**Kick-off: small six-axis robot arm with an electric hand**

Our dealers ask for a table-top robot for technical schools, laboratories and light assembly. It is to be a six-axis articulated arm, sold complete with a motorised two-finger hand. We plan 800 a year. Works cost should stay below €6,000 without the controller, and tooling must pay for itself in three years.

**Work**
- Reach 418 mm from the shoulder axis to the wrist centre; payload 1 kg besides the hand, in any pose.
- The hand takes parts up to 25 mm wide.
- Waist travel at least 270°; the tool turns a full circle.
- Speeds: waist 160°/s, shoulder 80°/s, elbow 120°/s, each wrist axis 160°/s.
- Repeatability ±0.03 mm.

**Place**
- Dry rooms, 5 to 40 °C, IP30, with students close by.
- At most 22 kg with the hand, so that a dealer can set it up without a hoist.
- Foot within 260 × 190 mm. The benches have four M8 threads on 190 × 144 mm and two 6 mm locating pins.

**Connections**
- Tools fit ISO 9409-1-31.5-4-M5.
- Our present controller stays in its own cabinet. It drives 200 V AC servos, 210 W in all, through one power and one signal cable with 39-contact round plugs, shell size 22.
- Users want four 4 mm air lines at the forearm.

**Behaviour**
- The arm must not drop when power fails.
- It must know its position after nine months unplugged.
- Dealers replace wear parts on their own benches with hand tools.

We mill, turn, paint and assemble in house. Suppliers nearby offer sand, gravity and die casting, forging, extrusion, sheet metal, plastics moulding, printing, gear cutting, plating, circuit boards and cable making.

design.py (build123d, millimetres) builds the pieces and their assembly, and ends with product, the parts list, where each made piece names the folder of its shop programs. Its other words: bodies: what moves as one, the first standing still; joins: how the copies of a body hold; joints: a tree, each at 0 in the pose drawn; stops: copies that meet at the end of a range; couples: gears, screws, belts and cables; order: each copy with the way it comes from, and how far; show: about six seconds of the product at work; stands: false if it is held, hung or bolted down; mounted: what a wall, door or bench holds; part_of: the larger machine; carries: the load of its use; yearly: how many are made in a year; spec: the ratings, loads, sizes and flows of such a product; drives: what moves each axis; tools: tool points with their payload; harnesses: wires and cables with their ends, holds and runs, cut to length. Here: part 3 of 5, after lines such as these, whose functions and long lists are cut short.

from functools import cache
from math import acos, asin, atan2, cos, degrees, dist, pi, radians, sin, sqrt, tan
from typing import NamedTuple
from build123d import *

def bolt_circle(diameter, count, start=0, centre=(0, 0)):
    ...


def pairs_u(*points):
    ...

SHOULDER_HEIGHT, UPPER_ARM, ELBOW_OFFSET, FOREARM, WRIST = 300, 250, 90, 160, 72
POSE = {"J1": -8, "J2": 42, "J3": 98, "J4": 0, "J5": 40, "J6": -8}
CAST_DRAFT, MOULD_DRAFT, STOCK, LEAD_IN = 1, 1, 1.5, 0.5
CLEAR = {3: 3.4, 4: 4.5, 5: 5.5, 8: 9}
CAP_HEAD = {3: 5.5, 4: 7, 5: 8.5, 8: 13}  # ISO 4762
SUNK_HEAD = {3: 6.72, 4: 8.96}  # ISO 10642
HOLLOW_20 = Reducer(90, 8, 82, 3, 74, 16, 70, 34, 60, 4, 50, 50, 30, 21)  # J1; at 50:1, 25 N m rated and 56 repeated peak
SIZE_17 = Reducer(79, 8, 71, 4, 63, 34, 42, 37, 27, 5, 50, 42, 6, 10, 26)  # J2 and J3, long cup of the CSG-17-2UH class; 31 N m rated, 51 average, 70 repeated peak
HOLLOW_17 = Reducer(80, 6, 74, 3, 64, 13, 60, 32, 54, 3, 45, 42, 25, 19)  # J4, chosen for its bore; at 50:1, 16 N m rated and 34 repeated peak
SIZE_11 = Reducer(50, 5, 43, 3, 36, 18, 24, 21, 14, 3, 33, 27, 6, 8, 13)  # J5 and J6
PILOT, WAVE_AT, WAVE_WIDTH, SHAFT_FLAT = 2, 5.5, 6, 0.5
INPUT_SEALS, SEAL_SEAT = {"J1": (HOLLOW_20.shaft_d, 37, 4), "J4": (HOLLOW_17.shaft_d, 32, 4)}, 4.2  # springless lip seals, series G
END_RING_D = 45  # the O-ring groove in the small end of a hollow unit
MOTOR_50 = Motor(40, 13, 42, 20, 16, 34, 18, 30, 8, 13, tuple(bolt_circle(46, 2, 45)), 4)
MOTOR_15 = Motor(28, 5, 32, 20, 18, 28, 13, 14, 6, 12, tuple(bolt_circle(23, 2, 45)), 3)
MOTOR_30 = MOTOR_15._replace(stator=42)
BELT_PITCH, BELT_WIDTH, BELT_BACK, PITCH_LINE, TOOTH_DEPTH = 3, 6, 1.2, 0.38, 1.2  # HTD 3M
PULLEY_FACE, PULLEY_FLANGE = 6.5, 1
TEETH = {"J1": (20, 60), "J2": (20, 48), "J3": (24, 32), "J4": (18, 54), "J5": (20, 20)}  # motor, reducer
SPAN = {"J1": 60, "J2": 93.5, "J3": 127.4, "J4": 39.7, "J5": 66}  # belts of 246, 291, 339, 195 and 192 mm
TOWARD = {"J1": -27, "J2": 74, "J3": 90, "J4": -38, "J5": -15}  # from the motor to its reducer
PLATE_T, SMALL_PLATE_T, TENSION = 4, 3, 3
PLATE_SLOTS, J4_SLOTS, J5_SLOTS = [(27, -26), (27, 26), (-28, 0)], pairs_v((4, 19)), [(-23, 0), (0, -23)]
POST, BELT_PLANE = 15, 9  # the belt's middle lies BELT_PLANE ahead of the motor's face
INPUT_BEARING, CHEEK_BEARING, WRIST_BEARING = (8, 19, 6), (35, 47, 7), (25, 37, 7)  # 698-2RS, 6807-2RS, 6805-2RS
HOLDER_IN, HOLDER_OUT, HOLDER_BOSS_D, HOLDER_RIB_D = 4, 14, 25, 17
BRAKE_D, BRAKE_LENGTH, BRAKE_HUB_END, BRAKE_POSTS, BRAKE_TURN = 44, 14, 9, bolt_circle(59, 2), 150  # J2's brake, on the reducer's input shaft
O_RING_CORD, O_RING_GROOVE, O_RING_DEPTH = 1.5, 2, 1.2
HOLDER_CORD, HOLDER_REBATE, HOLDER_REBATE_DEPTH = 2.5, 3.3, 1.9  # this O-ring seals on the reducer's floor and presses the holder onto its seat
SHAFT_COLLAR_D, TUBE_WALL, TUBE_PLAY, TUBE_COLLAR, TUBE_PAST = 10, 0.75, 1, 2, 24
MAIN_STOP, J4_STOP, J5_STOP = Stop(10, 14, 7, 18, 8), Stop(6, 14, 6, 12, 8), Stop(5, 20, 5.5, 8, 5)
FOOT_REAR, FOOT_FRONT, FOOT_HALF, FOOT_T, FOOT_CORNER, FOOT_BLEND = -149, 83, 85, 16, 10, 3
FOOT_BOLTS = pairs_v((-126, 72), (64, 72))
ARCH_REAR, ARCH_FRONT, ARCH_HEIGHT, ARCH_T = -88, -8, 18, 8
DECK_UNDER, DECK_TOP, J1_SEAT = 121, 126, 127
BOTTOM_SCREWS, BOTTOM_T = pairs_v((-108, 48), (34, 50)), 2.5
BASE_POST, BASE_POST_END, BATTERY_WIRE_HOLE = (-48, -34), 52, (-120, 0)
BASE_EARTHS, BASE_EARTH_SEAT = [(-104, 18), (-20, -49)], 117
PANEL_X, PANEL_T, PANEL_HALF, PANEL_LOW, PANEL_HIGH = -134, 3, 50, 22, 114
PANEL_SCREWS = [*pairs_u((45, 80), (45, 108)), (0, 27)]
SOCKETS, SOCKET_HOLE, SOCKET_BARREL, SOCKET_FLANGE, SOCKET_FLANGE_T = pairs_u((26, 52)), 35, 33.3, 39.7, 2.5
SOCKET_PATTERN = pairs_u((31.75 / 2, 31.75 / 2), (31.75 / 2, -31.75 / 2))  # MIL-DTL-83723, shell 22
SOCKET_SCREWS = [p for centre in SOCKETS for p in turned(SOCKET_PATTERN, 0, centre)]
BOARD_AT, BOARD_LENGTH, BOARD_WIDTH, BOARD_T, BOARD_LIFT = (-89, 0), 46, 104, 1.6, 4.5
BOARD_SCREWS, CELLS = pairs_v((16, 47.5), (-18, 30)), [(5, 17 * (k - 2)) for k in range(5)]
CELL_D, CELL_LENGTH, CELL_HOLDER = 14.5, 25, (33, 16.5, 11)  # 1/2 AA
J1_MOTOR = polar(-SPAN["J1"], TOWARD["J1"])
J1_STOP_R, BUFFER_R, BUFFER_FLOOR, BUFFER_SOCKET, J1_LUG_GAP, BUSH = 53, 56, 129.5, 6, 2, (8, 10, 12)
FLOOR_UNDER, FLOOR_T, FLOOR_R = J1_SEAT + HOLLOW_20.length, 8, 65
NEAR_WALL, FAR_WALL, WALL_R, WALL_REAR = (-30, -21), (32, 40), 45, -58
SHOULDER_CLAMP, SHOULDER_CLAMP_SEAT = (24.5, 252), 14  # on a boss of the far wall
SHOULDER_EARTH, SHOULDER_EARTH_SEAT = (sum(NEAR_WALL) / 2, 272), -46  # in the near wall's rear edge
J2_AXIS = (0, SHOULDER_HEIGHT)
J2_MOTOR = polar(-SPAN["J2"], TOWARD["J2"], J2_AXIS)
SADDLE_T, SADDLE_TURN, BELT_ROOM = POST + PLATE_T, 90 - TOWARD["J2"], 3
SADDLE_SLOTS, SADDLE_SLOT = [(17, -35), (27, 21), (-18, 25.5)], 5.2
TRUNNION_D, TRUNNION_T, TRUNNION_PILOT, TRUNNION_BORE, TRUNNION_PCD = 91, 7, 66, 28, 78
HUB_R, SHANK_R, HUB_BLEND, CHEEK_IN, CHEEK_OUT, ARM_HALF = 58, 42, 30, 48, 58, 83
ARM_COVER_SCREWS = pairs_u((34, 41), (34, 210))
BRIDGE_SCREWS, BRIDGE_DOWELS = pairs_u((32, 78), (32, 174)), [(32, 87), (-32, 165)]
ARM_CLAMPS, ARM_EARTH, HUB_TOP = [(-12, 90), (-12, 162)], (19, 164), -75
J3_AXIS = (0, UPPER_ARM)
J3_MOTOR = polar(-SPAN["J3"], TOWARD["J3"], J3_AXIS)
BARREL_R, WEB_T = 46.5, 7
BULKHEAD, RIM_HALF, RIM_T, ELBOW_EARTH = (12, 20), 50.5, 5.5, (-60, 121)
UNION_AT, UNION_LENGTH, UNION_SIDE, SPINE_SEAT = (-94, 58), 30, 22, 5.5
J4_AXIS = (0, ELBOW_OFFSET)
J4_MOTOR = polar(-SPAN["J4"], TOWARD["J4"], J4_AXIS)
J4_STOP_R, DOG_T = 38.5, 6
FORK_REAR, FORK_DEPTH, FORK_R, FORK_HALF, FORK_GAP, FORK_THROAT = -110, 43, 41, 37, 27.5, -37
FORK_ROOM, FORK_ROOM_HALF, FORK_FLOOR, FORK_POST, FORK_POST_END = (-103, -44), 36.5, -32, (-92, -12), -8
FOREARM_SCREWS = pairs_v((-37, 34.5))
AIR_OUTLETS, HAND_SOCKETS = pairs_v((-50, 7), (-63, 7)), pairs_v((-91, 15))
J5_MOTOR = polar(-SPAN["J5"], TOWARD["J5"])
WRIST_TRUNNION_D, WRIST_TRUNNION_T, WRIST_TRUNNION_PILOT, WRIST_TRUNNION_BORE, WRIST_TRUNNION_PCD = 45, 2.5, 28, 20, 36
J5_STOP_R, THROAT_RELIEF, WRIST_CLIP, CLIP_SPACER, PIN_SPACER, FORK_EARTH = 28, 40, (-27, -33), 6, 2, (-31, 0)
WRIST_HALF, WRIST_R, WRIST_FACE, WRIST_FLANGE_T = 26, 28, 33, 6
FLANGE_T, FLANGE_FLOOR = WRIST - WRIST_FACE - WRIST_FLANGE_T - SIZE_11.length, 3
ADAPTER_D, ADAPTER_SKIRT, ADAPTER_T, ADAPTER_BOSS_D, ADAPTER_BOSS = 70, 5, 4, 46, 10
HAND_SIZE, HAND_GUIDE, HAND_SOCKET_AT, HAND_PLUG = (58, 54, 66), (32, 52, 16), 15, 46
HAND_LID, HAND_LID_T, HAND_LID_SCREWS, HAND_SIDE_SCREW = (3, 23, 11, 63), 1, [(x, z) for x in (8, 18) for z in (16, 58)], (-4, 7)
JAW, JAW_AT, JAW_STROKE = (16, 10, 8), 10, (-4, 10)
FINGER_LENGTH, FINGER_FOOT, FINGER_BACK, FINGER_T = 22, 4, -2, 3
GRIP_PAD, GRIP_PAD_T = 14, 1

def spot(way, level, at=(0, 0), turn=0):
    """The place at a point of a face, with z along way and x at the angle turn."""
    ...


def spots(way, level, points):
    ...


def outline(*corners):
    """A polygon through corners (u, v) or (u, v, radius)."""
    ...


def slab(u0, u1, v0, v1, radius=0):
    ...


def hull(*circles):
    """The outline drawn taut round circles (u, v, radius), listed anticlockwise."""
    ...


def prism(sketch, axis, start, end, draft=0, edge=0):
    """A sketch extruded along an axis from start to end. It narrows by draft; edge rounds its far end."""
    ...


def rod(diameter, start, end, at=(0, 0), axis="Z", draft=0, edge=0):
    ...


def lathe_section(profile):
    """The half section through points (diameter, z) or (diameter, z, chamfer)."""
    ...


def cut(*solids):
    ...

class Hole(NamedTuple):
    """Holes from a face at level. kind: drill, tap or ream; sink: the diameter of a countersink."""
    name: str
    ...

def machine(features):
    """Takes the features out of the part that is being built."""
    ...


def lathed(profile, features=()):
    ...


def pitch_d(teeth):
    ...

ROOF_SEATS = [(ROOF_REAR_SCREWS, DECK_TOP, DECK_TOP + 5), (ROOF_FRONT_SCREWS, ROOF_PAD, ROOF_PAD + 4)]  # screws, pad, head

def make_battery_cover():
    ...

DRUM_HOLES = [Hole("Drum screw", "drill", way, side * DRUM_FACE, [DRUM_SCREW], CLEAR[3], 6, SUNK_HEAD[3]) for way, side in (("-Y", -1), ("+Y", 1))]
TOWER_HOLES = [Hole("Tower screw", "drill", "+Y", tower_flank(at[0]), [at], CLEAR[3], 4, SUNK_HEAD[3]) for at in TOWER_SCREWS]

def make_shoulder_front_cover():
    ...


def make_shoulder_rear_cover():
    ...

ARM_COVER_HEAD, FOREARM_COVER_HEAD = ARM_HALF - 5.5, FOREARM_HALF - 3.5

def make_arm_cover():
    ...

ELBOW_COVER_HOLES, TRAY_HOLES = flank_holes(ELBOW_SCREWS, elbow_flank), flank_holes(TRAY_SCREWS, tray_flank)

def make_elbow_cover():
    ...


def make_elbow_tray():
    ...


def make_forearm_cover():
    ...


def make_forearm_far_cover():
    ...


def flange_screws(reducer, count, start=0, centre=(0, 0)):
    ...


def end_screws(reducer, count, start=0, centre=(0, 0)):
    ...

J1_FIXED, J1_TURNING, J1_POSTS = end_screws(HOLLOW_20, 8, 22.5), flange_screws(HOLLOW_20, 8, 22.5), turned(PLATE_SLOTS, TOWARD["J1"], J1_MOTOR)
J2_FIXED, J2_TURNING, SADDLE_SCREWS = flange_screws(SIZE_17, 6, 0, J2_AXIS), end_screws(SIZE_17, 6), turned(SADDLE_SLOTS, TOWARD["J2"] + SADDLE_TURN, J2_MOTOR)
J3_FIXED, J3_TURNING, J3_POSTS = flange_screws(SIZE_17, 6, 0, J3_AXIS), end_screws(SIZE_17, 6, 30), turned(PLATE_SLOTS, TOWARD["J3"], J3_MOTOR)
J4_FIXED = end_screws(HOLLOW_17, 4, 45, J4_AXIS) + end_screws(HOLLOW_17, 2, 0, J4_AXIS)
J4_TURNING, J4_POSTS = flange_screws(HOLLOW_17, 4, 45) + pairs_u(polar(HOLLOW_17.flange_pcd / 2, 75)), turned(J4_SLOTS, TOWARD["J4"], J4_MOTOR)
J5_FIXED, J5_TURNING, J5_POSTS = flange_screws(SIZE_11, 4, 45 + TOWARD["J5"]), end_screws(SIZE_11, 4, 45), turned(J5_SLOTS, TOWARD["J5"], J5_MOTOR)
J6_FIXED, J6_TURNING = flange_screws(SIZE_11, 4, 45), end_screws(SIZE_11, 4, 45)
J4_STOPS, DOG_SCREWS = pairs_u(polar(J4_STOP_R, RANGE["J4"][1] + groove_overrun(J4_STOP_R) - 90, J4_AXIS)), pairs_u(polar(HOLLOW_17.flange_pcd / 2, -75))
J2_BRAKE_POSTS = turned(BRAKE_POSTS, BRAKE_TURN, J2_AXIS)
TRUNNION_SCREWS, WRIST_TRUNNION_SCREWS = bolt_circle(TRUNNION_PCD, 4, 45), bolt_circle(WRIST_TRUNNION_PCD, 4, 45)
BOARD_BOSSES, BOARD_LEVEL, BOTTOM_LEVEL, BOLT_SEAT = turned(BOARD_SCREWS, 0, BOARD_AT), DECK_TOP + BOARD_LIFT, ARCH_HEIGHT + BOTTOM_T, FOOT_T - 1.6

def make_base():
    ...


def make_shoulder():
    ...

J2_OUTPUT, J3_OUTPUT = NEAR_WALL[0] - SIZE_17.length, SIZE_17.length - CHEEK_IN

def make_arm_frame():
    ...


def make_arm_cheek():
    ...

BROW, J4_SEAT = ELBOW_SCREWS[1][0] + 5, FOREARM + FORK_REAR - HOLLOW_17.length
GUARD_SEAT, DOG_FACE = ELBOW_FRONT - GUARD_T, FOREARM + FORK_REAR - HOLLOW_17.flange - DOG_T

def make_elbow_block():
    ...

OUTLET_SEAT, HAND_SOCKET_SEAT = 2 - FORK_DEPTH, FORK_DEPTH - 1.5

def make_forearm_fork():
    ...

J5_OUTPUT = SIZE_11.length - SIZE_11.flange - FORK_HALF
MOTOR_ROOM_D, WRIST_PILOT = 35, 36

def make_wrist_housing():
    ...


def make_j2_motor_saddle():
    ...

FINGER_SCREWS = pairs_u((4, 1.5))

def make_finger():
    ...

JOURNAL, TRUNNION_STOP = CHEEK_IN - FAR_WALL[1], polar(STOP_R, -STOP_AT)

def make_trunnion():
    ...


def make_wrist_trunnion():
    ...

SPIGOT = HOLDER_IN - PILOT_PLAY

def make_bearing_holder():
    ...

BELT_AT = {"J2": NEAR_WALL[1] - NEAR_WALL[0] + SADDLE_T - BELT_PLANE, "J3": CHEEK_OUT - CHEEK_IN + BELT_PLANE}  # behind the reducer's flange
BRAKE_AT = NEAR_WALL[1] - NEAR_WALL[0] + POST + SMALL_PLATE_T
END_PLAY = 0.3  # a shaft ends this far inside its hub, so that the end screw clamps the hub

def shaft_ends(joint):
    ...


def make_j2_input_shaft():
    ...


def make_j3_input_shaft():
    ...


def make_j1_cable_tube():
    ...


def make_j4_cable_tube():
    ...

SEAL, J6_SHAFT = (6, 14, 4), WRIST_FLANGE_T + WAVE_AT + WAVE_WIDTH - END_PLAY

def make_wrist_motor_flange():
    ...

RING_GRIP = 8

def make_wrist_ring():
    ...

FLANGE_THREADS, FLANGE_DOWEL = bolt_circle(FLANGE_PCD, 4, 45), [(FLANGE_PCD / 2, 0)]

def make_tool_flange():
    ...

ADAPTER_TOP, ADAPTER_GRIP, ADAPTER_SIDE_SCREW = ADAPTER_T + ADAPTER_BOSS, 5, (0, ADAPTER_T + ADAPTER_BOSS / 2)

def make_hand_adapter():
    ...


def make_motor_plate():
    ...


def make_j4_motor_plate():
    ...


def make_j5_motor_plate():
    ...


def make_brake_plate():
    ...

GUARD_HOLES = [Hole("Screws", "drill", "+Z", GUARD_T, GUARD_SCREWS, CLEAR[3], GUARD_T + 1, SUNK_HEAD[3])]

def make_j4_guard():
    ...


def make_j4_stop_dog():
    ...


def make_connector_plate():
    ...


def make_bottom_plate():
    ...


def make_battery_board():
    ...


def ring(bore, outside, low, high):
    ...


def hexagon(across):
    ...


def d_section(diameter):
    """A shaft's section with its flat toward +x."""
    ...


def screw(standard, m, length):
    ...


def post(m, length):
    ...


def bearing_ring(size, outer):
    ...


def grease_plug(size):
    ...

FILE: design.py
def cable_bush():
    bore, outside, length = BUSH
    return lathed([(bore, -length, 0.3), (outside, -length, 0.3), (outside, 0), (outside + 2, 0), (outside + 2, 1.5), (bore, 1.5, 1)])


def o_ring(bore, cord=O_RING_CORD):
    with BuildPart() as part:
        Torus((bore + cord) / 2, cord / 2)
    return part.part


def lip_seal(bore, outside, width):
    """Its back stands on z = 0, and its lip points to the grease."""
    return lathed([(bore + 1.6, 0), (outside, 0, 0.3), (outside, width), (outside - 2.4, width), (outside - 2.4, 1.4), (bore + 2.8, 1.4),
                   (bore + 1.4, width - 0.4), (bore, width - 0.4), (bore, width - 1)])


@cache
def pulley(teeth, bore, hub=0):
    """One flange, on -z. The D bore carries the torque; an end screw on the hub, or else a set screw, keeps it in place."""
    outside, half = pitch_d(teeth) - 2 * PITCH_LINE, PULLEY_FACE / 2
    with BuildPart() as part:
        with BuildSketch():
            Circle(outside / 2)
            with PolarLocations(outside / 2 - TOOTH_DEPTH + 0.95, teeth):
                Circle(0.95, mode=Mode.SUBTRACT)
        extrude(amount=half, both=True)
        add(rod(outside + 3.4, -half, -half - PULLEY_FLANGE))
        if hub:
            add(rod(SHAFT_COLLAR_D + 0.5, 0, hub))
        else:
            cut(rod(3, 0, outside, axis="X"))
        cut(prism(d_section(bore), "Z", -15, 15))
    return part.part


def belt(joint):
    # only the back is drawn, without the teeth
    small, large = (pitch_d(teeth) / 2 - PITCH_LINE for teeth in TEETH[joint])
    with BuildPart() as part:
        with BuildSketch():
            add(hull((0, 0, small + BELT_BACK), (SPAN[joint], 0, large + BELT_BACK)))
            add(hull((0, 0, small), (SPAN[joint], 0, large)), mode=Mode.SUBTRACT)
        extrude(amount=BELT_WIDTH / 2, both=True)
    return part.part


MOTOR_EAR, TERMINALS, POWER_SOCKET_AT, SIGNAL_SOCKET_AT, REAR_SOCKETS = 4, 27, -14, -26, 6
BOOT_HALF, BOOT_TOP, BOOT_FRONT, BOOT_END, LEADS_AT = 4, 18, -12, -23, (16.3, 0)  # the J6 motor's leads leave their boot rearward, along its flank


def motor_section(motor):
    a, b = motor.frame / 2, motor.frame / 2 - motor.corner
    return outline((a, -b), (a, b), (b, a), (-b, a), (-a, b), (-a, -b), (-b, -a), (b, -a))


@cache
def stator(motor, boot=False):
    half = motor.frame / 2
    with BuildPart() as part:
        add([prism(motor_section(motor), "Z", 0, -motor.stator), rod(motor.pilot_d, 0, PILOT)])
        if motor is MOTOR_50:
            add([prism(slab(-half, half, -half, half, 3), "Z", 0, -MOTOR_EAR), prism(slab(-10.5, 10.5, SIGNAL_SOCKET_AT - 5, POWER_SOCKET_AT + 5), "X", half, TERMINALS)])
            cut(prism(slab(-8.8, 8.8, POWER_SOCKET_AT - 3.3, POWER_SOCKET_AT + 3.3), "X", TERMINALS - 5.2, TERMINALS))
            cut(prism(slab(-5, 5, SIGNAL_SOCKET_AT - 2.4, SIGNAL_SOCKET_AT + 2.4), "X", TERMINALS - 4.7, TERMINALS))
        if boot:
            add(prism(slab(half - 2, BOOT_TOP, -BOOT_HALF, BOOT_HALF, 1.5), "Z", BOOT_FRONT, BOOT_END))
        cut(*[rod(CLEAR[4], 0, -MOTOR_EAR, at) if motor is MOTOR_50 else rod(3, 0, -7, at) for at in motor.screws])
        cut(rod(motor.shaft_d + 0.06, PILOT, -motor.stator), rod(motor.rotor_d + 0.8, -7, 5 - motor.stator))
    return part.part


@cache
def rotor(motor, braked=True, shaft=None):
    rear, end = -motor.stator - motor.brake * braked, shaft or motor.shaft
    with BuildPart() as part:
        add([rod(motor.shaft_d, rear - 8, end - 8.5), prism(d_section(motor.shaft_d), "Z", end - 8.5, end), rod(motor.rotor_d, -7.05, 5.05 - motor.stator)])
        add(rod(motor.encoder_d - 8, rear - 6, rear - 7))
        if braked:
            add(rod(motor.frame - 8, -motor.stator - 3, -motor.stator - 6))
        if shaft:
            add(rod(motor.shaft_d, 0, end + END_PLAY - WAVE_WIDTH))
            cut(rod(3, end, end - 7))
    return part.part


@cache
def brake(motor):
    with BuildPart() as part:
        add(prism(motor_section(motor), "Z", -motor.stator, -motor.stator - motor.brake))
        cut(rod(motor.shaft_d + 1, -motor.stator, -motor.stator - motor.brake), rod(motor.frame - 7, -motor.stator - 2.8, -motor.stator - 6.2))
    return part.part


def shaft_brake():
    """Magnet, springs and pressure plates of the J2 brake; it has the pilot and screws of the small motors."""
    with BuildPart() as part:
        add([rod(BRAKE_D, 0, -BRAKE_LENGTH, edge=2), rod(MOTOR_15.pilot_d, 0, PILOT), prism(slab(-5, 5, 2 - BRAKE_LENGTH, -2), "Y", 0, -TERMINALS)])
        cut(rod(SHAFT_COLLAR_D + 1.5, PILOT, -BRAKE_LENGTH), rod(BRAKE_D - 7, 2.1 - BRAKE_HUB_END, -0.1 - BRAKE_HUB_END), *[rod(3, 0, -6, at) for at in MOTOR_15.screws])
        cut(prism(slab(-3.2, 3.2, -BRAKE_LENGTH / 2 - 2.8, 2.8 - BRAKE_LENGTH / 2), "Y", 4.7 - TERMINALS, -TERMINALS))
    return part.part


def brake_disc():
    hub = BRAKE_AT - BELT_AT["J2"] - PULLEY_FACE / 2
    with BuildPart() as part:
        add([rod(SHAFT_COLLAR_D + 0.5, hub, -BRAKE_HUB_END), rod(BRAKE_D - 8, 2 - BRAKE_HUB_END, -BRAKE_HUB_END)])
        cut(prism(d_section(INPUT_BEARING[0]), "Z", hub, -BRAKE_HUB_END))
    return part.part


@cache
def encoder(motor, braked=True, sockets=False):
    front = -motor.stator - motor.brake * braked
    rear = front - motor.encoder
    with BuildPart() as part:
        add(rod(motor.encoder_d, front, rear, edge=2))
        cut(rod(motor.encoder_d - 5, front, front - 10))
        if sockets:
            cut(*[prism(slab(-u, u, y - v, y + v), "Z", rear, rear + 4.7) for u, v, y in ((5.2 + 2 * braked, 2.8, REAR_SOCKETS), (5, 2.4, -REAR_SOCKETS))])
    return part.part


@cache
def cup_housing(size, count, start, closed=False):
    """Circular spline and outer ring. Size 17 has tapped holes between its plain ones."""
    mouth = [(size.shaft_d + 0.06, WAVE_AT - 0.05), (size.shaft_d + 0.06, 0)] if closed else [(size.pilot_d, HOLDER_IN), (size.pilot_d, 0, 0.3)]
    race, spline = size.end_d + 0.06, size.wave_d + 1.6
    with BuildPart() as part:
        revolve(lathe_section([*mouth, (size.flange_d, 0), (size.flange_d, size.flange), (size.body_d, size.flange), (size.body_d, size.body, LEAD_IN), (race, size.body),
                               (race, size.body - 0.97), (race + 6, size.body - 0.97), (race + 6, size.cup + 1.97), (spline, size.cup + 1.97), (spline, mouth[0][1])]), Axis.Z)
        cut(*[rod(CLEAR[size.flange_m], 0, size.flange, at) for at in flange_screws(size, count, start)])
        if size is SIZE_17:
            cut(*[rod(size.flange_m, 0, size.flange, at) for at in flange_screws(size, count, 30)])
    return part.part


@cache
def cup_output(size, count, start):
    """Flexspline cup and inner ring."""
    with BuildPart() as part:
        revolve(lathe_section([(size.wave_d + 0.2, WAVE_AT), (size.wave_d + 1.4, WAVE_AT), (size.wave_d + 1.4, size.cup + 2), (size.end_d + 6, size.cup + 2),
                               (size.end_d + 6, size.body - 1), (size.end_d, size.body - 1), (size.end_d, size.length, 0.3), (size.bore, size.length),
                               (size.bore, size.cup), (size.wave_d + 0.2, size.cup)]), Axis.Z)
        cut(*[rod(size.end_m, size.length, size.length - 2 * size.end_m, at) for at in end_screws(size, count, start)])
    return part.part


@cache
def wave_generator(size, shaft=0):
    with BuildPart() as part:
        add(rod(size.wave_d, WAVE_AT, WAVE_AT + WAVE_WIDTH))
        if shaft:
            add([rod(size.shaft_d, 0, WAVE_AT), prism(d_section(size.shaft_d), "Z", 0, -shaft)])
        else:
            cut(prism(d_section(size.shaft_d), "Z", 0, size.cup))
    return part.part


def hat_output(size, count, start):
    """Silk-hat flexspline, outer ring and front cover of a hollow unit."""
    race = [(size.end_d + 0.06, size.body), (size.end_d + 0.06, size.body - 2), (size.end_d - 4, size.body - 2), (size.end_d - 4, size.body - 6), (size.end_d + 0.06, size.body - 6), (size.end_d + 0.06, 4)]
    with BuildPart() as part:
        revolve(lathe_section([(size.bore, -PILOT), (size.pilot_d, -PILOT, 0.3), (size.pilot_d, 0), (size.flange_d, 0), (size.flange_d, size.flange), (size.body_d, size.flange),
                               (size.body_d, size.body), *race, (size.wave_d + 1.4, 4), (size.wave_d + 1.4, size.body + 8), (size.wave_d + 0.2, size.body + 8),
                               (size.wave_d + 0.2, 3), (size.shaft_d + 0.2, 3), (size.shaft_d + 0.2, 0), (size.bore, 0)]), Axis.Z)
        cut(*[rod(CLEAR[size.flange_m], 0, size.flange, at) for at in flange_screws(size, count, start)])
    return part.part


def hat_housing(size, start):
    """Circular spline, inner ring and rear cover of a hollow unit."""
    race = [(size.end_d, size.body - 6.03), (size.end_d - 4.06, size.body - 6.03), (size.end_d - 4.06, size.body - 1.97), (size.end_d, size.body - 1.97)]
    bore, end = size.shaft_d + 0.06, size.length
    with BuildPart() as part:
        revolve(lathe_section([(size.wave_d + 1.6, 4.5), (size.end_d, 4.5), *race, (size.end_d, end, 0.3), (bore, end), (bore, end - 1.97), (bore + 4, end - 1.97),
                               (bore + 4, end - 7.03), (bore, end - 7.03), (bore, size.body + 9), (size.wave_d + 1.6, size.body + 9)]), Axis.Z)
        cut(*[rod(size.end_m, end, end - 2 * size.end_m - 1, at) for at in end_screws(size, 8, start)])
        cut(ring(END_RING_D - 2 * O_RING_GROOVE, END_RING_D, end - O_RING_DEPTH, end))
    return part.part


def hollow_input(size):
    end = size.length + 20
    with BuildPart() as part:
        add([rod(size.shaft_d, 0.2, end - 10), prism(d_section(size.shaft_d), "Z", end - 10, end)])
        add([rod(size.wave_d, size.body + 2, size.body + 8), rod(size.shaft_d + 4, size.length - 7, size.length - 2)])
        cut(rod(size.bore, 0, end), lathed([(size.shaft_d - 0.8, end), (size.shaft_d + 0.8, end - 2), (size.shaft_d + 0.8, end)]))
    return part.part


SHELL_D, SHELL_END, SOCKET_REAR, PLUG_CLAMP_END, PLUG_END = 35, 18, -10, 70, 92


def base_socket():
    half = SOCKET_FLANGE / 2
    with BuildPart() as part:
        add([prism(slab(-half, half, -half, half, 4), "Z", 0, SOCKET_FLANGE_T), rod(SHELL_D, 0, SHELL_END), rod(SOCKET_BARREL, 0, SOCKET_REAR)])
        cut(rod(SHELL_D - 5, 6, SHELL_END), *[rod(CLEAR[3], 0, SOCKET_FLANGE_T, at) for at in SOCKET_PATTERN])
    return part.part


def base_plug():
    """Coupling nut, back shell, cable clamp and its rubber boot."""
    with BuildPart() as part:
        revolve(lathe_section([(0, SHELL_END), (SHELL_D, SHELL_END), (SHELL_D, 7), (41, 7, 1), (41, 24, 1), (32, 24), (32, 36), (36, 36, 1), (36, 50, 1),
                               (28, 50), (28, 56), (22, 58), (22, PLUG_CLAMP_END, 1), (19, PLUG_CLAMP_END), (17, PLUG_END, 1), (0, PLUG_END)]), Axis.Z)
        add(prism(slab(-7, 7, -18, 18, 3), "Z", 57, 67))
        add([rod(6, -10, 10, (y, 62), "X") for y in (-14, 14)])
        cut(*[rod(3, 10, 24, at) for at in bolt_circle(42, 12)])
    return part.part


COUPLING_THREAD, HAND_SOCKET_THREAD, HAND_SOCKET_NOSE = 9, 7, 9


def air_coupling(length):
    with BuildPart() as part:
        revolve(lathe_section([(0, -COUPLING_THREAD), (8, -COUPLING_THREAD, 0.4), (8, 0), (9.5, 0), (9.5, length - 3), (7, length - 3), (7, length - 1.5), (10, length - 1.5), (10, length), (0, length)]), Axis.Z)
        add(prism(hexagon(10), "Z", 0, 3.5))
        cut(rod(4, -COUPLING_THREAD, length))
    return part.part


BANJO, BANJO_COLLET = (17, 12, 17), 5


def air_elbow():
    """A banjo elbow: the hollow bolt along z, the push-in collet toward +y."""
    width, height, length = BANJO
    with BuildPart() as part:
        add([prism(slab(-width / 2, width / 2, -height / 2, height / 2, 1.5), "Z", 0, length), rod(8, 0, -COUPLING_THREAD), rod(9, length, length + 2, edge=0.8)])
        add(rod(10, 0, height / 2 + BANJO_COLLET, (0, length / 2), "Y", edge=0.8))
        cut(rod(4, -COUPLING_THREAD, length / 2 + 3), rod(4, 1, height, (0, length / 2), "Y"), prism(hexagon(4), "Z", length - 1, length + 2))
    return part.part


UNION_PORTS = pairs_u((UNION_SIDE / 4, UNION_SIDE / 4), (UNION_SIDE / 4, 3 * UNION_SIDE / 4))


def hose_union():
    with BuildPart() as part:
        add(prism(slab(-UNION_SIDE / 2, UNION_SIDE / 2, 0, UNION_SIDE, 4), "X", -UNION_LENGTH / 2, UNION_LENGTH / 2))
        cut(rod(CLEAR[3], 0, UNION_SIDE), *[rod(4, -UNION_LENGTH, UNION_LENGTH, at, "X") for at in UNION_PORTS])
    return part.part


def grip_pad():
    return prism(slab(-GRIP_PAD / 2, GRIP_PAD / 2, -GRIP_PAD / 2, GRIP_PAD / 2, 1), "Z", 0, GRIP_PAD_T)


def hand_socket():
    with BuildPart() as part:
        add([rod(8, -HAND_SOCKET_THREAD, HAND_SOCKET_NOSE), prism(hexagon(10), "Z", 0, 3)])
    return part.part


def cord_plug(length, elbow=0):
    with BuildPart() as part:
        add(rod(11, 0, length, edge=1.5))
        if elbow:
            add(rod(8, 0, elbow, (0, length - 5), "X"))
        cut(rod(8, 0, 5))
    return part.part


CELL_AXIS = CELL_D / 2 + 1


def cell():
    return rod(CELL_D, -CELL_LENGTH / 2, CELL_LENGTH / 2, (0, CELL_AXIS), "X", edge=0.5)


def cell_holder():
    length, width, height = CELL_HOLDER
    with BuildPart() as part:
        add(prism(slab(-length / 2, length / 2, -width / 2, width / 2), "Z", 0, height))
        cut(rod(CELL_D, -CELL_LENGTH / 2, CELL_LENGTH / 2, (0, CELL_AXIS), "X"))
    return part.part


CLIP_BORE, CLIP_EYE, CLAMP_BORE, CLAMP_EYE, CLIP_FOOT = 5, (7, 4), 13, (12, 7.8), 2


def p_clip(bore, eye, m):
    with BuildPart() as part:
        add([prism(slab(-m - 0.5, m + 0.5, -m - 1, eye[0]), "Z", 0, CLIP_FOOT), rod(bore + 2.4, -m - 0.5, m + 0.5, eye, "X")])
        cut(rod(CLEAR[m], 0, CLIP_FOOT), rod(bore, -m - 1, m + 1, eye, "X"))
    return part.part


HAND_END, PINION_D = HAND_SIZE[2] + HAND_GUIDE[2], 8


def gripper_body():
    (x, y, z), (gx, gy, _), reach = HAND_SIZE, HAND_GUIDE, JAW_AT + JAW_STROKE[1] + JAW[1] / 2
    with BuildPart() as part:
        add([prism(slab(-x / 2, x / 2, -y / 2, y / 2, 6), "Z", 0, z, edge=2), prism(slab(-gx / 2, gx / 2, -gy / 2 - 0.5, gy / 2 + 0.5, 2), "Z", z - 3, HAND_END)])
        add(rod(8, 0, x / 2 + HAND_SOCKET_NOSE, (0, HAND_SOCKET_AT), "X"))
        add([prism(slab(*HAND_LID, 2), "Y", 0, y / 2 + HAND_LID_T), rod(CAP_HEAD[3], 0, -x / 2 - 1.5, HAND_SIDE_SCREW, "X", edge=1)])
        add([rod(CAP_HEAD[3], 0, y / 2 + HAND_LID_T + 1.5, at, "Y", edge=1) for at in HAND_LID_SCREWS])
        cut(rod(ADAPTER_BOSS_D, 0, ADAPTER_BOSS + 0.5), rod(PINION_D, z - 10, HAND_END - 8), rod(20.1, z - 40.05, z - 9.95))
        cut(prism(slab(-10, 10, -reach, reach), "Z", HAND_END - 13, HAND_END - 3), prism(slab(-6, 6, -reach, reach), "Z", HAND_END - 3, HAND_END))
        machine([Hole("Screw", "drill", way, side * y / 2, [(0, ADAPTER_BOSS / 2)], CLEAR[4], 5, SUNK_HEAD[4]) for way, side in (("-Y", -1), ("+Y", 1))])
    return part.part


def gripper_pinion():
    with BuildPart() as part:
        add([rod(PINION_D - 0.06, HAND_SIZE[2] - 10, HAND_END - 8), rod(20, HAND_SIZE[2] - 40, HAND_SIZE[2] - 10)])
    return part.part

def gripper_jaw():
    x, y, z = JAW
    with BuildPart() as part:
        add([prism(slab(-w, w, -y / 2, y / 2), "Z", low, high) for w, low, high in ((x / 2, 0.03, z), (5.97, -3.03, 0.03), (9.9, -7.5, -3.03))])
        add([prism(slab(PINION_D / 2, 8, -24, y / 2), "Z", -12, -8), prism(slab(PINION_D / 2, 8, -y / 2, y / 2), "Z", -8, -7.5)])
        cut(*[rod(3, z, 1, at) for at in FINGER_SCREWS])
    return part.part


# ---- Where the links, motors and reducers stand
BASE = Location()
SHOULDER = Rot(0, 0, POSE["J1"])
ARM = SHOULDER * Pos(0, 0, SHOULDER_HEIGHT) * Rot(0, POSE["J2"], 0)
ELBOW = ARM * Pos(0, 0, UPPER_ARM) * Rot(0, POSE["J3"] - 90, 0)
FORK = ELBOW * Pos(FOREARM, 0, ELBOW_OFFSET) * Rot(POSE["J4"], 0, 0)
HEAD = FORK * Rot(0, POSE["J5"], 0)
TOOL = HEAD * spot("+X", WRIST, turn=90 + POSE["J6"])
HAND = TOOL * Pos(0, 0, ADAPTER_T)
JAWS = [HAND * Rot(0, 0, turn) * Pos(0, JAW_AT, HAND_END) for turn in (0, 180)]
PANEL = spot("-X", PANEL_X, turn=180)
POWER_SOCKET, SIGNAL_SOCKET = [PANEL * Pos(*at, PANEL_T) for at in SOCKETS]
BOARD = Pos(*BOARD_AT, BOARD_LEVEL)
MOTOR = {"J1": spot("+Z", DECK_UNDER - POST - PLATE_T, J1_MOTOR, TOWARD["J1"]),
         "J2": SHOULDER * spot("-Y", NEAR_WALL[1] + SADDLE_T, J2_MOTOR, TOWARD["J2"]),
         "J3": ARM * spot("-Y", -CHEEK_OUT, J3_MOTOR, TOWARD["J3"]),
         "J4": ELBOW * spot("+X", BULKHEAD[0] - POST - SMALL_PLATE_T, J4_MOTOR, TOWARD["J4"]),
         "J5": FORK * spot("-Y", -FORK_HALF, J5_MOTOR, TOWARD["J5"]),
         "J6": HEAD * spot("+X", WRIST_FACE)}
CASE = MOTOR | {"J2": MOTOR["J2"] * Rot(0, 0, SADDLE_TURN)}  # the J2 motor's sockets point straight up
HOUSING = {"J1": spot("-Z", FLOOR_UNDER),
           "J2": SHOULDER * spot("-Y", NEAR_WALL[0], J2_AXIS),
           "J3": ARM * spot("+Y", -CHEEK_IN, J3_AXIS, 30),
           "J4": ELBOW * spot("-X", FOREARM + FORK_REAR, J4_AXIS),
           "J5": FORK * spot("+Y", -FORK_HALF - SIZE_11.flange, turn=TOWARD["J5"]),
           "J6": MOTOR["J6"] * Pos(0, 0, WRIST_FLANGE_T)}
MOTOR_PULLEY = {joint: MOTOR[joint] * Pos(0, 0, BELT_PLANE) for joint in SPAN}
INPUT_PULLEY = {joint: MOTOR_PULLEY[joint] * Pos(SPAN[joint], 0, 0) * Rot(0, 180, 0) for joint in SPAN}
INPUT_PULLEY["J1"] *= Rot(0, 0, TOWARD["J1"])  # its set screw faces the connector plate
BRAKE = SHOULDER * spot("-Y", NEAR_WALL[0] + BRAKE_AT, J2_AXIS, BRAKE_TURN + 180)
INPUT = {joint: Location(Plane(HOUSING[joint].position, INPUT_PULLEY[joint].x_axis.direction, HOUSING[joint].z_axis.direction)) for joint in SPAN} | {"J6": HOUSING["J6"]}
TRUNNIONS = [SHOULDER * spot("+Y", FAR_WALL[1], J2_AXIS), ELBOW * spot("+Y", FAR_WALL[1])]
CHEEK_BEARINGS = [ARM * place for place in spots("+Y", CHEEK_IN, [(0, 0), J3_AXIS])]
INPUT_BEARINGS = [HOUSING[joint] * Pos(0, 0, z) for joint in BELT_AT for z in (HOLDER_IN - INPUT_BEARING[2], -HOLDER_OUT)]
CUP = {"J2": ARM * spot("-Y", NEAR_WALL[0]), "J3": ELBOW * spot("+Y", -CHEEK_IN, turn=30),
       "J5": HEAD * spot("+Y", J5_OUTPUT - SIZE_11.length), "J6": TOOL * Pos(0, 0, -FLANGE_T - SIZE_11.length)}
GUARD, DOG, UNION = ELBOW * spot("+X", GUARD_SEAT), FORK * spot("-X", FORK_REAR - HOLLOW_17.flange, turn=180), ELBOW * spot("+Y", SPINE_SEAT, UNION_AT)
STOP_PADS = [place * Pos(*TRUNNION_STOP, TRUNNION_T) for place in TRUNNIONS]
HOLLOW_SEATS = {"J1": spot("+Z", J1_SEAT), "J4": ELBOW * spot("+X", J4_SEAT, J4_AXIS)}
J4_PIN, J5_PIN = DOG * Pos(0, -J4_STOP_R, DOG_T), HEAD * spot("+Y", WRIST_HALF, (J5_STOP_R, 0))
SPACER = HOLDER_IN + HOLDER_OUT - 2 * INPUT_BEARING[2]  # between the inner rings, so that the end screw doesn't load the balls
SET_SCREWS = [*[(MOTOR_PULLEY[joint], MOTOR_50.shaft_d) for joint in ("J1", "J2", "J3")], *[(MOTOR_PULLEY[joint], MOTOR_15.shaft_d) for joint in ("J4", "J5")],
              (INPUT_PULLEY["J1"], HOLLOW_20.shaft_d), (INPUT_PULLEY["J4"], HOLLOW_17.shaft_d), (INPUT_PULLEY["J5"], SIZE_11.shaft_d)]
WASHER = {3: (3.2, 7, 0.5), 4: (4.3, 9, 0.8), 8: (8.4, 16, 1.6)}  # ISO 7089
END_WASHER = {3: (3.2, 7.5, 1), 4: (4.3, 10, 1.5)}  # hardened, as they bridge a hub's bore; the smaller passes the bore of the J6 cup
SOCKET_CAP, FOREARM_PLUG = [FORK * spot("+Z", HAND_SOCKET_SEAT + HAND_SOCKET_NOSE - 5, at, 35) for at in HAND_SOCKETS]
GRIPPER_PLUG = HAND * spot("+X", HAND_SIZE[0] / 2 + HAND_SOCKET_NOSE - 5, (0, HAND_SOCKET_AT))
CLIP_SEAT, J5_PIN_END = FORK * spot("+Y", FORK_HALF, WRIST_CLIP, 165), J5_PIN * Pos(0, 0, J5_STOP.length - J5_STOP.depth) * Rot(0, 0, 70)
CLIPS = [CLIP_SEAT * Pos(0, 0, CLIP_SPACER), J5_PIN_END * Pos(0, 0, PIN_SPACER)]  # on the fork, and on the wrist
CLAMPS = [spot("-Z", BASE_POST_END, BASE_POST, 203), *[ARM * spot("+Y", CHEEK_OUT, at, 90) for at in ARM_CLAMPS], FORK * spot("+Y", FORK_POST_END, FORK_POST, 180),
          SHOULDER * spot("-X", SHOULDER_CLAMP_SEAT, SHOULDER_CLAMP, -90)]
EARTHS = [*[spot("-Z", BASE_EARTH_SEAT, at, turn) for at, turn in zip(BASE_EARTHS, (100, 0))], SHOULDER * spot("-X", SHOULDER_EARTH_SEAT, SHOULDER_EARTH),
          ARM * spot("+Y", CHEEK_OUT, ARM_EARTH, -90), ELBOW * spot("+Y", SPINE_SEAT, ELBOW_EARTH, -120), FORK * spot("+Y", FORK_HALF, FORK_EARTH, 180)]  # bare seats; the wire leaves along x


def on(frame, way, level, points):
    return [frame * place for place in spots(way, level, points)]


def raised(places, by):
    return [place * Pos(0, 0, by) for place in places]


def at_holes(frame, holes):
    return [place for hole in holes for place in on(frame, hole.way, hole.level, hole.at)]


SLOT_WASHERS = [*on(MOTOR["J1"], "-Z", 0, PLATE_SLOTS), *on(MOTOR["J3"], "+Z", PLATE_T, PLATE_SLOTS)]
SADDLE_WASHERS = on(CASE["J2"], "-Z", 0, SADDLE_SLOTS)
SMALL_SLOT_WASHERS = [*on(MOTOR["J4"], "-Z", 0, J4_SLOTS), *on(MOTOR["J5"], "+Z", SMALL_PLATE_T, J5_SLOTS)]
WAVE_WASHERS = raised([INPUT[joint] for joint in ("J2", "J3", "J6")], WAVE_AT + WAVE_WIDTH)
PULLEY_WASHERS = [INPUT[joint] * spot("-Z", shaft_ends(joint)[0] - END_PLAY) for joint in BELT_AT]
BONDING_AT, RING_TERMINAL_T = SOCKET_SCREWS[1], 0.8  # this screw of the power socket earths the shell and the connector plate
# Cap screws are of class 12.9 and go in with locking compound; those of the ABS covers have a nylon patch instead
SCREWS = {  # standard, thread, length, places
    "Mounting bolt": ("ISO4762", 8, FOOT_T, spots("+Z", BOLT_SEAT + WASHER[8][2], FOOT_BOLTS)),  # they go on into the bench; drawn down to its top
    "Bottom screw": ("ISO7380", 3, 8, spots("-Z", ARCH_HEIGHT, BOTTOM_SCREWS)),
    "Panel screw": ("ISO7380", 4, 8, on(PANEL, "+Z", PANEL_T, PANEL_SCREWS)),
    "Socket screw": ("ISO4762", 3, 6, on(PANEL, "+Z", PANEL_T + SOCKET_FLANGE_T, [at for at in SOCKET_SCREWS if at != BONDING_AT])),
    "Bonding screw": ("ISO4762", 3, 10, on(PANEL, "+Z", PANEL_T + SOCKET_FLANGE_T, [BONDING_AT])),
    "Earth screw": ("ISO4762", 4, 8, raised(EARTHS, RING_TERMINAL_T)),
    "Board screw": ("ISO7380", 3, 8, on(BOARD, "+Z", BOARD_T, BOARD_SCREWS)),
    "Battery cover screw": ("ISO7380", 3, 10, [place for points, _, head in ROOF_SEATS for place in spots("+Z", head, points)]),
    "J1 housing screw": ("ISO4762", 4, 12, spots("-Z", DECK_UNDER, J1_FIXED)),
    "J1 output screw": ("ISO4762", 3, 16, on(SHOULDER, "-Z", FLOOR_UNDER - HOLLOW_20.flange, J1_TURNING)),
    "J2 housing screw": ("ISO4762", 4, 16, on(SHOULDER, "-Y", NEAR_WALL[0] - SIZE_17.flange, J2_FIXED)),
    "J2 output screw": ("ISO4762", 5, 12, on(ARM, "-Y", HUB_TOP + 3, J2_TURNING)),
    "J3 housing screw": ("ISO4762", 4, 16, on(ARM, "-Y", -CHEEK_OUT, J3_FIXED)),
    "J3 output screw": ("ISO4762", 5, 14, on(ELBOW, "+Y", J3_OUTPUT + WEB_T, J3_TURNING)),
    "J4 housing screw": ("ISO4762", 3, 12, on(ELBOW, "-X", BULKHEAD[0], J4_FIXED)),
    "J4 output screw": ("ISO4762", 3, 12, on(FORK, "-X", FORK_REAR - HOLLOW_17.flange, J4_TURNING)),
    "J5 housing screw": ("ISO4762", 3, 10, on(FORK, "-Y", -FORK_HALF - SIZE_11.flange, J5_FIXED)),
    "J5 output screw": ("ISO4762", 3, 8, on(HEAD, "+Y", -MOTOR_ROOM_D / 2 - 0.1, J5_TURNING)),
    "J6 housing screw": ("ISO4762", 3, 25, on(HOUSING["J6"], "+Z", SIZE_11.flange + RING_GRIP, J6_FIXED)),
    "J6 output screw": ("ISO4762", 3, 8, on(TOOL, "+Z", FLANGE_FLOOR - FLANGE_T, J6_TURNING)),
    "Motor screw": ("ISO4762", 4, 8, [place for joint in ("J1", "J3") for place in on(MOTOR[joint], "-Z", -MOTOR_EAR, MOTOR_50.screws)]),
    "J2 motor screw": ("ISO7380", 4, 12, on(CASE["J2"], "-Z", -MOTOR_EAR, MOTOR_50.screws)),
    "Small motor screw": ("ISO10642", 3, 8, [place for joint in ("J4", "J5") for place in on(MOTOR[joint], "+Z", SMALL_PLATE_T, MOTOR_15.screws)]),
    "J6 motor screw": ("ISO10642", 3, 16, on(MOTOR["J6"], "+Z", WRIST_FLANGE_T + SPIGOT, MOTOR_15.screws)),
    "Brake screw": ("ISO10642", 3, 8, on(BRAKE, "+Z", SMALL_PLATE_T, MOTOR_15.screws)),
    "Brake plate screw": ("ISO4762", 3, 8, on(BRAKE, "-Z", 0, BRAKE_POSTS)),
    "Dog screw": ("ISO10642", 3, 20, on(DOG, "+Z", DOG_T, DOG_SCREWS)),
    "Guard screw": ("ISO10642", 3, 8, at_holes(GUARD, GUARD_HOLES)),
    "Union screw": ("ISO4762", 3, 30, raised([UNION], UNION_SIDE)),
    "Tension screw": ("ISO4762", 4, 12, raised(SLOT_WASHERS, WASHER[4][2])),
    "Saddle screw": ("ISO4762", 4, 30, raised(SADDLE_WASHERS, WASHER[4][2])),
    "Small tension screw": ("ISO4762", 3, 8, raised(SMALL_SLOT_WASHERS, WASHER[3][2])),
    "Wave generator screw": ("ISO7380", 3, 6, raised(WAVE_WASHERS, END_WASHER[3][2])),
    "Pulley screw": ("ISO7380", 4, 8, raised(PULLEY_WASHERS, END_WASHER[4][2])),
    "Set screw": ("ISO4026", 3, 4, [place * spot("+X", bore / 2 - SHAFT_FLAT + 4) for place, bore in SET_SCREWS]),
    "Trunnion screw": ("ISO10642", 4, 14, [place for frame in TRUNNIONS for place in on(frame, "+Z", TRUNNION_T, TRUNNION_SCREWS)]),
    "Wrist trunnion screw": ("ISO10642", 3, 8, on(FORK, "+Y", FORK_HALF + WRIST_TRUNNION_T, WRIST_TRUNNION_SCREWS)),
    "Cheek screw": ("ISO4762", 5, 20, on(ARM, "+Y", CHEEK_OUT, BRIDGE_SCREWS)),
    "Shoulder cover screw": ("ISO10642", 3, 12, at_holes(SHOULDER, DRUM_HOLES)),
    "Tower screw": ("ISO10642", 3, 8, at_holes(SHOULDER, TOWER_HOLES)),
    "Arm cover screw": ("ISO4762", 3, 25, [place for turn in (0, 180) for place in on(ARM * Rot(0, 0, turn), "-Y", -ARM_COVER_HEAD, ARM_COVER_SCREWS)]),
    "Elbow cover screw": ("ISO10642", 3, 8, at_holes(ELBOW, ELBOW_COVER_HOLES)),
    "Tray screw": ("ISO10642", 3, 8, at_holes(ELBOW, TRAY_HOLES)),
    "Forearm cover screw": ("ISO4762", 3, 20, [place for turn in (0, 180) for place in on(FORK * Rot(turn, 0, 0), "-Y", -FOREARM_COVER_HEAD, FOREARM_SCREWS)]),
    "Clip screw": ("ISO7380", 3, 16, raised(CLIPS[:1], CLIP_FOOT)),
    "Wrist clip screw": ("ISO7380", 3, 8, raised(CLIPS[1:], CLIP_FOOT)),
    "Clamp screw": ("ISO7380", 4, 8, raised(CLAMPS, CLIP_FOOT)),
    "Adapter screw": ("ISO4762", 5, 12, on(TOOL, "+Z", ADAPTER_GRIP, FLANGE_THREADS)),
    "Hand screw": ("ISO10642", 4, 12, [TOOL * spot(way, side * HAND_SIZE[1] / 2, ADAPTER_SIDE_SCREW) for way, side in (("-Y", -1), ("+Y", 1))]),
    "Finger screw": ("ISO4762", 3, 10, [place for jaw in JAWS for place in on(jaw, "+Z", JAW[2] + FINGER_FOOT, FINGER_SCREWS)]),
}


def put(shape, places):
    return [place * shape for place in places]


def screws(name):
    return put(screw(*SCREWS[name][:3]), SCREWS[name][3])


def washer(m, sizes=WASHER):
    return ring(*sizes[m][:2], 0, sizes[m][2])


if __name__ == "__main__":
    assembly = Compound(children=[
        BASE * make_base(),  # Base-1
        Pos(0, 0, ARCH_HEIGHT) * make_bottom_plate(),  # Bottom plate-1
        PANEL * make_connector_plate(),  # Connector plate-1
        BASE * make_battery_cover(),  # Battery cover-1
        BOARD * make_battery_board(),  # Battery board-1
        SHOULDER * make_shoulder(),  # Shoulder-1
        SHOULDER * make_shoulder_front_cover(),  # Shoulder front cover-1
        SHOULDER * make_shoulder_rear_cover(),  # Shoulder rear cover-1
        ARM * make_arm_frame(),  # Arm frame-1
        ARM * make_arm_cheek(),  # Arm cheek-1
        *put(make_arm_cover(), [ARM, ARM * Rot(0, 0, 180)]),  # Arm cover
        ELBOW * make_elbow_block(),  # Elbow block-1
        ELBOW * make_elbow_cover(),  # Elbow cover-1
        ELBOW * make_elbow_tray(),  # Elbow tray-1
        FORK * make_forearm_fork(),  # Forearm fork-1
        FORK * make_forearm_cover(),  # Forearm cover-1
        FORK * make_forearm_far_cover(),  # Forearm far cover-1
        HEAD * make_wrist_housing(),  # Wrist housing-1
        MOTOR["J6"] * make_wrist_motor_flange(),  # Wrist motor flange-1
        HOUSING["J6"] * Pos(0, 0, SIZE_11.flange) * make_wrist_ring(),  # Wrist ring-1
        TOOL * Pos(0, 0, -FLANGE_T) * make_tool_flange(),  # Tool flange-1
        TOOL * make_hand_adapter(),  # Hand adapter-1
        *put(make_finger(), raised(JAWS, JAW[2])),  # Finger
        *put(make_trunnion(), TRUNNIONS),  # Trunnion
        FORK * spot("+Y", FORK_HALF) * make_wrist_trunnion(),  # Wrist trunnion-1
        *put(make_bearing_holder(), [HOUSING[joint] for joint in BELT_AT]),  # Bearing holder
        INPUT["J2"] * make_j2_input_shaft(),  # J2 input shaft-1
        INPUT["J3"] * make_j3_input_shaft(),  # J3 input shaft-1
        SHOULDER * HOUSING["J1"] * make_j1_cable_tube(),  # J1 cable tube-1
        FORK * spot("-X", FORK_REAR) * make_j4_cable_tube(),  # J4 cable tube-1
        *put(make_motor_plate(), [MOTOR[joint] for joint in ("J1", "J3")]),  # Motor plate
        CASE["J2"] * make_j2_motor_saddle(),  # J2 motor saddle-1
        MOTOR["J4"] * make_j4_motor_plate(),  # J4 motor plate-1
        MOTOR["J5"] * make_j5_motor_plate(),  # J5 motor plate-1
        BRAKE * make_brake_plate(),  # Brake plate-1
        GUARD * make_j4_guard(),  # J4 guard-1
        DOG * make_j4_stop_dog(),  # J4 stop dog-1
        MOTOR["J1"] * stator(MOTOR_50),  # J1 stator-1
        MOTOR["J1"] * rotor(MOTOR_50),  # J1 rotor-1
        MOTOR["J1"] * brake(MOTOR_50),  # J1 brake-1
        MOTOR["J1"] * encoder(MOTOR_50),  # J1 encoder-1
        CASE["J2"] * stator(MOTOR_50),  # J2 stator-1
        MOTOR["J2"] * rotor(MOTOR_50, False),  # J2 rotor-1
        BRAKE * shaft_brake(),  # J2 brake-1
        INPUT["J2"] * Pos(0, 0, -BRAKE_AT) * brake_disc(),  # J2 brake disc-1
        CASE["J2"] * encoder(MOTOR_50, False),  # J2 encoder-1
        MOTOR["J3"] * stator(MOTOR_50),  # J3 stator-1
        MOTOR["J3"] * rotor(MOTOR_50),  # J3 rotor-1
        MOTOR["J3"] * brake(MOTOR_50),  # J3 brake-1
        MOTOR["J3"] * encoder(MOTOR_50),  # J3 encoder-1
        MOTOR["J4"] * stator(MOTOR_30),  # J4 stator-1
        MOTOR["J4"] * rotor(MOTOR_30, False),  # J4 rotor-1
        MOTOR["J4"] * encoder(MOTOR_30, False, True),  # J4 encoder-1
        MOTOR["J5"] * stator(MOTOR_15),  # J5 stator-1
        MOTOR["J5"] * rotor(MOTOR_15),  # J5 rotor-1
        MOTOR["J5"] * brake(MOTOR_15),  # J5 brake-1
        MOTOR["J5"] * encoder(MOTOR_15, True, True),  # J5 encoder-1
        MOTOR["J6"] * stator(MOTOR_15, True),  # J6 stator-1
        MOTOR["J6"] * rotor(MOTOR_15, False, J6_SHAFT),  # J6 rotor-1
        MOTOR["J6"] * encoder(MOTOR_15, False),  # J6 encoder-1
        HOUSING["J1"] * hat_housing(HOLLOW_20, 22.5),  # J1 circular spline-1
        SHOULDER * HOUSING["J1"] * hat_output(HOLLOW_20, 8, 22.5),  # J1 flexspline-1
        INPUT["J1"] * hollow_input(HOLLOW_20),  # J1 wave generator-1
        HOUSING["J2"] * cup_housing(SIZE_17, 6, 0),  # J2 circular spline-1
        CUP["J2"] * cup_output(SIZE_17, 6, 0),  # J2 flexspline-1
        INPUT["J2"] * wave_generator(SIZE_17),  # J2 wave generator-1
        HOUSING["J3"] * cup_housing(SIZE_17, 6, 0),  # J3 circular spline-1
        CUP["J3"] * cup_output(SIZE_17, 6, 0),  # J3 flexspline-1
        INPUT["J3"] * wave_generator(SIZE_17),  # J3 wave generator-1
        HOUSING["J4"] * hat_housing(HOLLOW_17, 0),  # J4 circular spline-1
        FORK * spot("-X", FORK_REAR) * hat_output(HOLLOW_17, 12, 15),  # J4 flexspline-1
        INPUT["J4"] * hollow_input(HOLLOW_17),  # J4 wave generator-1
        HOUSING["J5"] * cup_housing(SIZE_11, 4, 45, True),  # J5 circular spline-1
        CUP["J5"] * cup_output(SIZE_11, 4, 45),  # J5 flexspline-1
        INPUT["J5"] * wave_generator(SIZE_11, 8),  # J5 wave generator-1
        HOUSING["J6"] * cup_housing(SIZE_11, 4, 45),  # J6 circular spline-1
        CUP["J6"] * cup_output(SIZE_11, 4, 45),  # J6 flexspline-1
        INPUT["J6"] * wave_generator(SIZE_11),  # J6 wave generator-1
        MOTOR_PULLEY["J1"] * pulley(TEETH["J1"][0], MOTOR_50.shaft_d),  # J1 motor pulley-1
        MOTOR_PULLEY["J2"] * pulley(TEETH["J2"][0], MOTOR_50.shaft_d),  # J2 motor pulley-1
        MOTOR_PULLEY["J3"] * pulley(TEETH["J3"][0], MOTOR_50.shaft_d),  # J3 motor pulley-1
        MOTOR_PULLEY["J4"] * pulley(TEETH["J4"][0], MOTOR_15.shaft_d),  # J4 motor pulley-1
        MOTOR_PULLEY["J5"] * pulley(TEETH["J5"][0], MOTOR_15.shaft_d),  # J5 motor pulley-1
        INPUT_PULLEY["J1"] * pulley(TEETH["J1"][1], HOLLOW_20.shaft_d),  # J1 input pulley-1
        INPUT_PULLEY["J2"] * pulley(TEETH["J2"][1], INPUT_BEARING[0], HOLDER_OUT - BELT_AT["J2"]),  # J2 input pulley-1
        INPUT_PULLEY["J3"] * pulley(TEETH["J3"][1], INPUT_BEARING[0], BELT_AT["J3"] - HOLDER_OUT),  # J3 input pulley-1
        INPUT_PULLEY["J4"] * pulley(TEETH["J4"][1], HOLLOW_17.shaft_d),  # J4 input pulley-1
        INPUT_PULLEY["J5"] * pulley(TEETH["J5"][1], SIZE_11.shaft_d),  # J5 input pulley-1
        MOTOR_PULLEY["J1"] * belt("J1"),  # J1 belt-1
        MOTOR_PULLEY["J2"] * belt("J2"),  # J2 belt-1
        MOTOR_PULLEY["J3"] * belt("J3"),  # J3 belt-1
        MOTOR_PULLEY["J4"] * belt("J4"),  # J4 belt-1
        MOTOR_PULLEY["J5"] * belt("J5"),  # J5 belt-1
        *put(bearing_ring(INPUT_BEARING, False), INPUT_BEARINGS),  # Input bearing inner
        *put(bearing_ring(INPUT_BEARING, True), INPUT_BEARINGS),  # Input bearing outer
        *put(ring(INPUT_BEARING[0] + 0.1, SHAFT_COLLAR_D, 0, SPACER), raised(INPUT_BEARINGS[1::2], INPUT_BEARING[2])),  # Bearing spacer
        *put(bearing_ring(CHEEK_BEARING, False), CHEEK_BEARINGS),  # Cheek bearing inner
        *put(bearing_ring(CHEEK_BEARING, True), CHEEK_BEARINGS),  # Cheek bearing outer
        FORK * spot("-Y", WRIST_HALF) * bearing_ring(WRIST_BEARING, False),  # Wrist bearing inner-1
        HEAD * spot("-Y", WRIST_HALF) * bearing_ring(WRIST_BEARING, True),  # Wrist bearing outer-1
        *put(o_ring(SIZE_17.pilot_d - 2 * HOLDER_CORD, HOLDER_CORD), raised([HOUSING[joint] for joint in BELT_AT], HOLDER_IN - HOLDER_REBATE_DEPTH / 2)),  # Holder O-ring
        HOUSING["J6"] * Pos(0, 0, SPIGOT / 2) * o_ring(SIZE_11.pilot_d - 2 * O_RING_DEPTH),  # Wrist O-ring-1
        HOUSING["J6"] * Pos(0, 0, SPIGOT - SEAL[2]) * ring(SEAL[0], SEAL[1], 0, SEAL[2]),  # Shaft seal-1
        HOLLOW_SEATS["J1"] * Pos(0, 0, -SEAL_SEAT) * lip_seal(*INPUT_SEALS["J1"]),  # J1 input seal-1
        HOLLOW_SEATS["J4"] * Pos(0, 0, -SEAL_SEAT) * lip_seal(*INPUT_SEALS["J4"]),  # J4 input seal-1
        *put(o_ring(END_RING_D - 2 * O_RING_CORD), raised(HOLLOW_SEATS.values(), O_RING_DEPTH / 2)),  # Reducer O-ring
        *put(grease_plug(SIZE_17), [CUP["J2"], CUP["J3"]]),  # Grease plug
        *put(grease_plug(SIZE_11), [CUP["J5"], CUP["J6"]]),  # Small grease plug
        *put(post(4, POST), spots("-Z", DECK_UNDER, J1_POSTS)),  # J1 motor post
        *put(post(3, POST), on(ELBOW, "-X", BULKHEAD[0], J4_POSTS)),  # J4 motor post
        *put(post(3, POST), on(SHOULDER, "+Y", NEAR_WALL[1], J2_BRAKE_POSTS)),  # Brake post
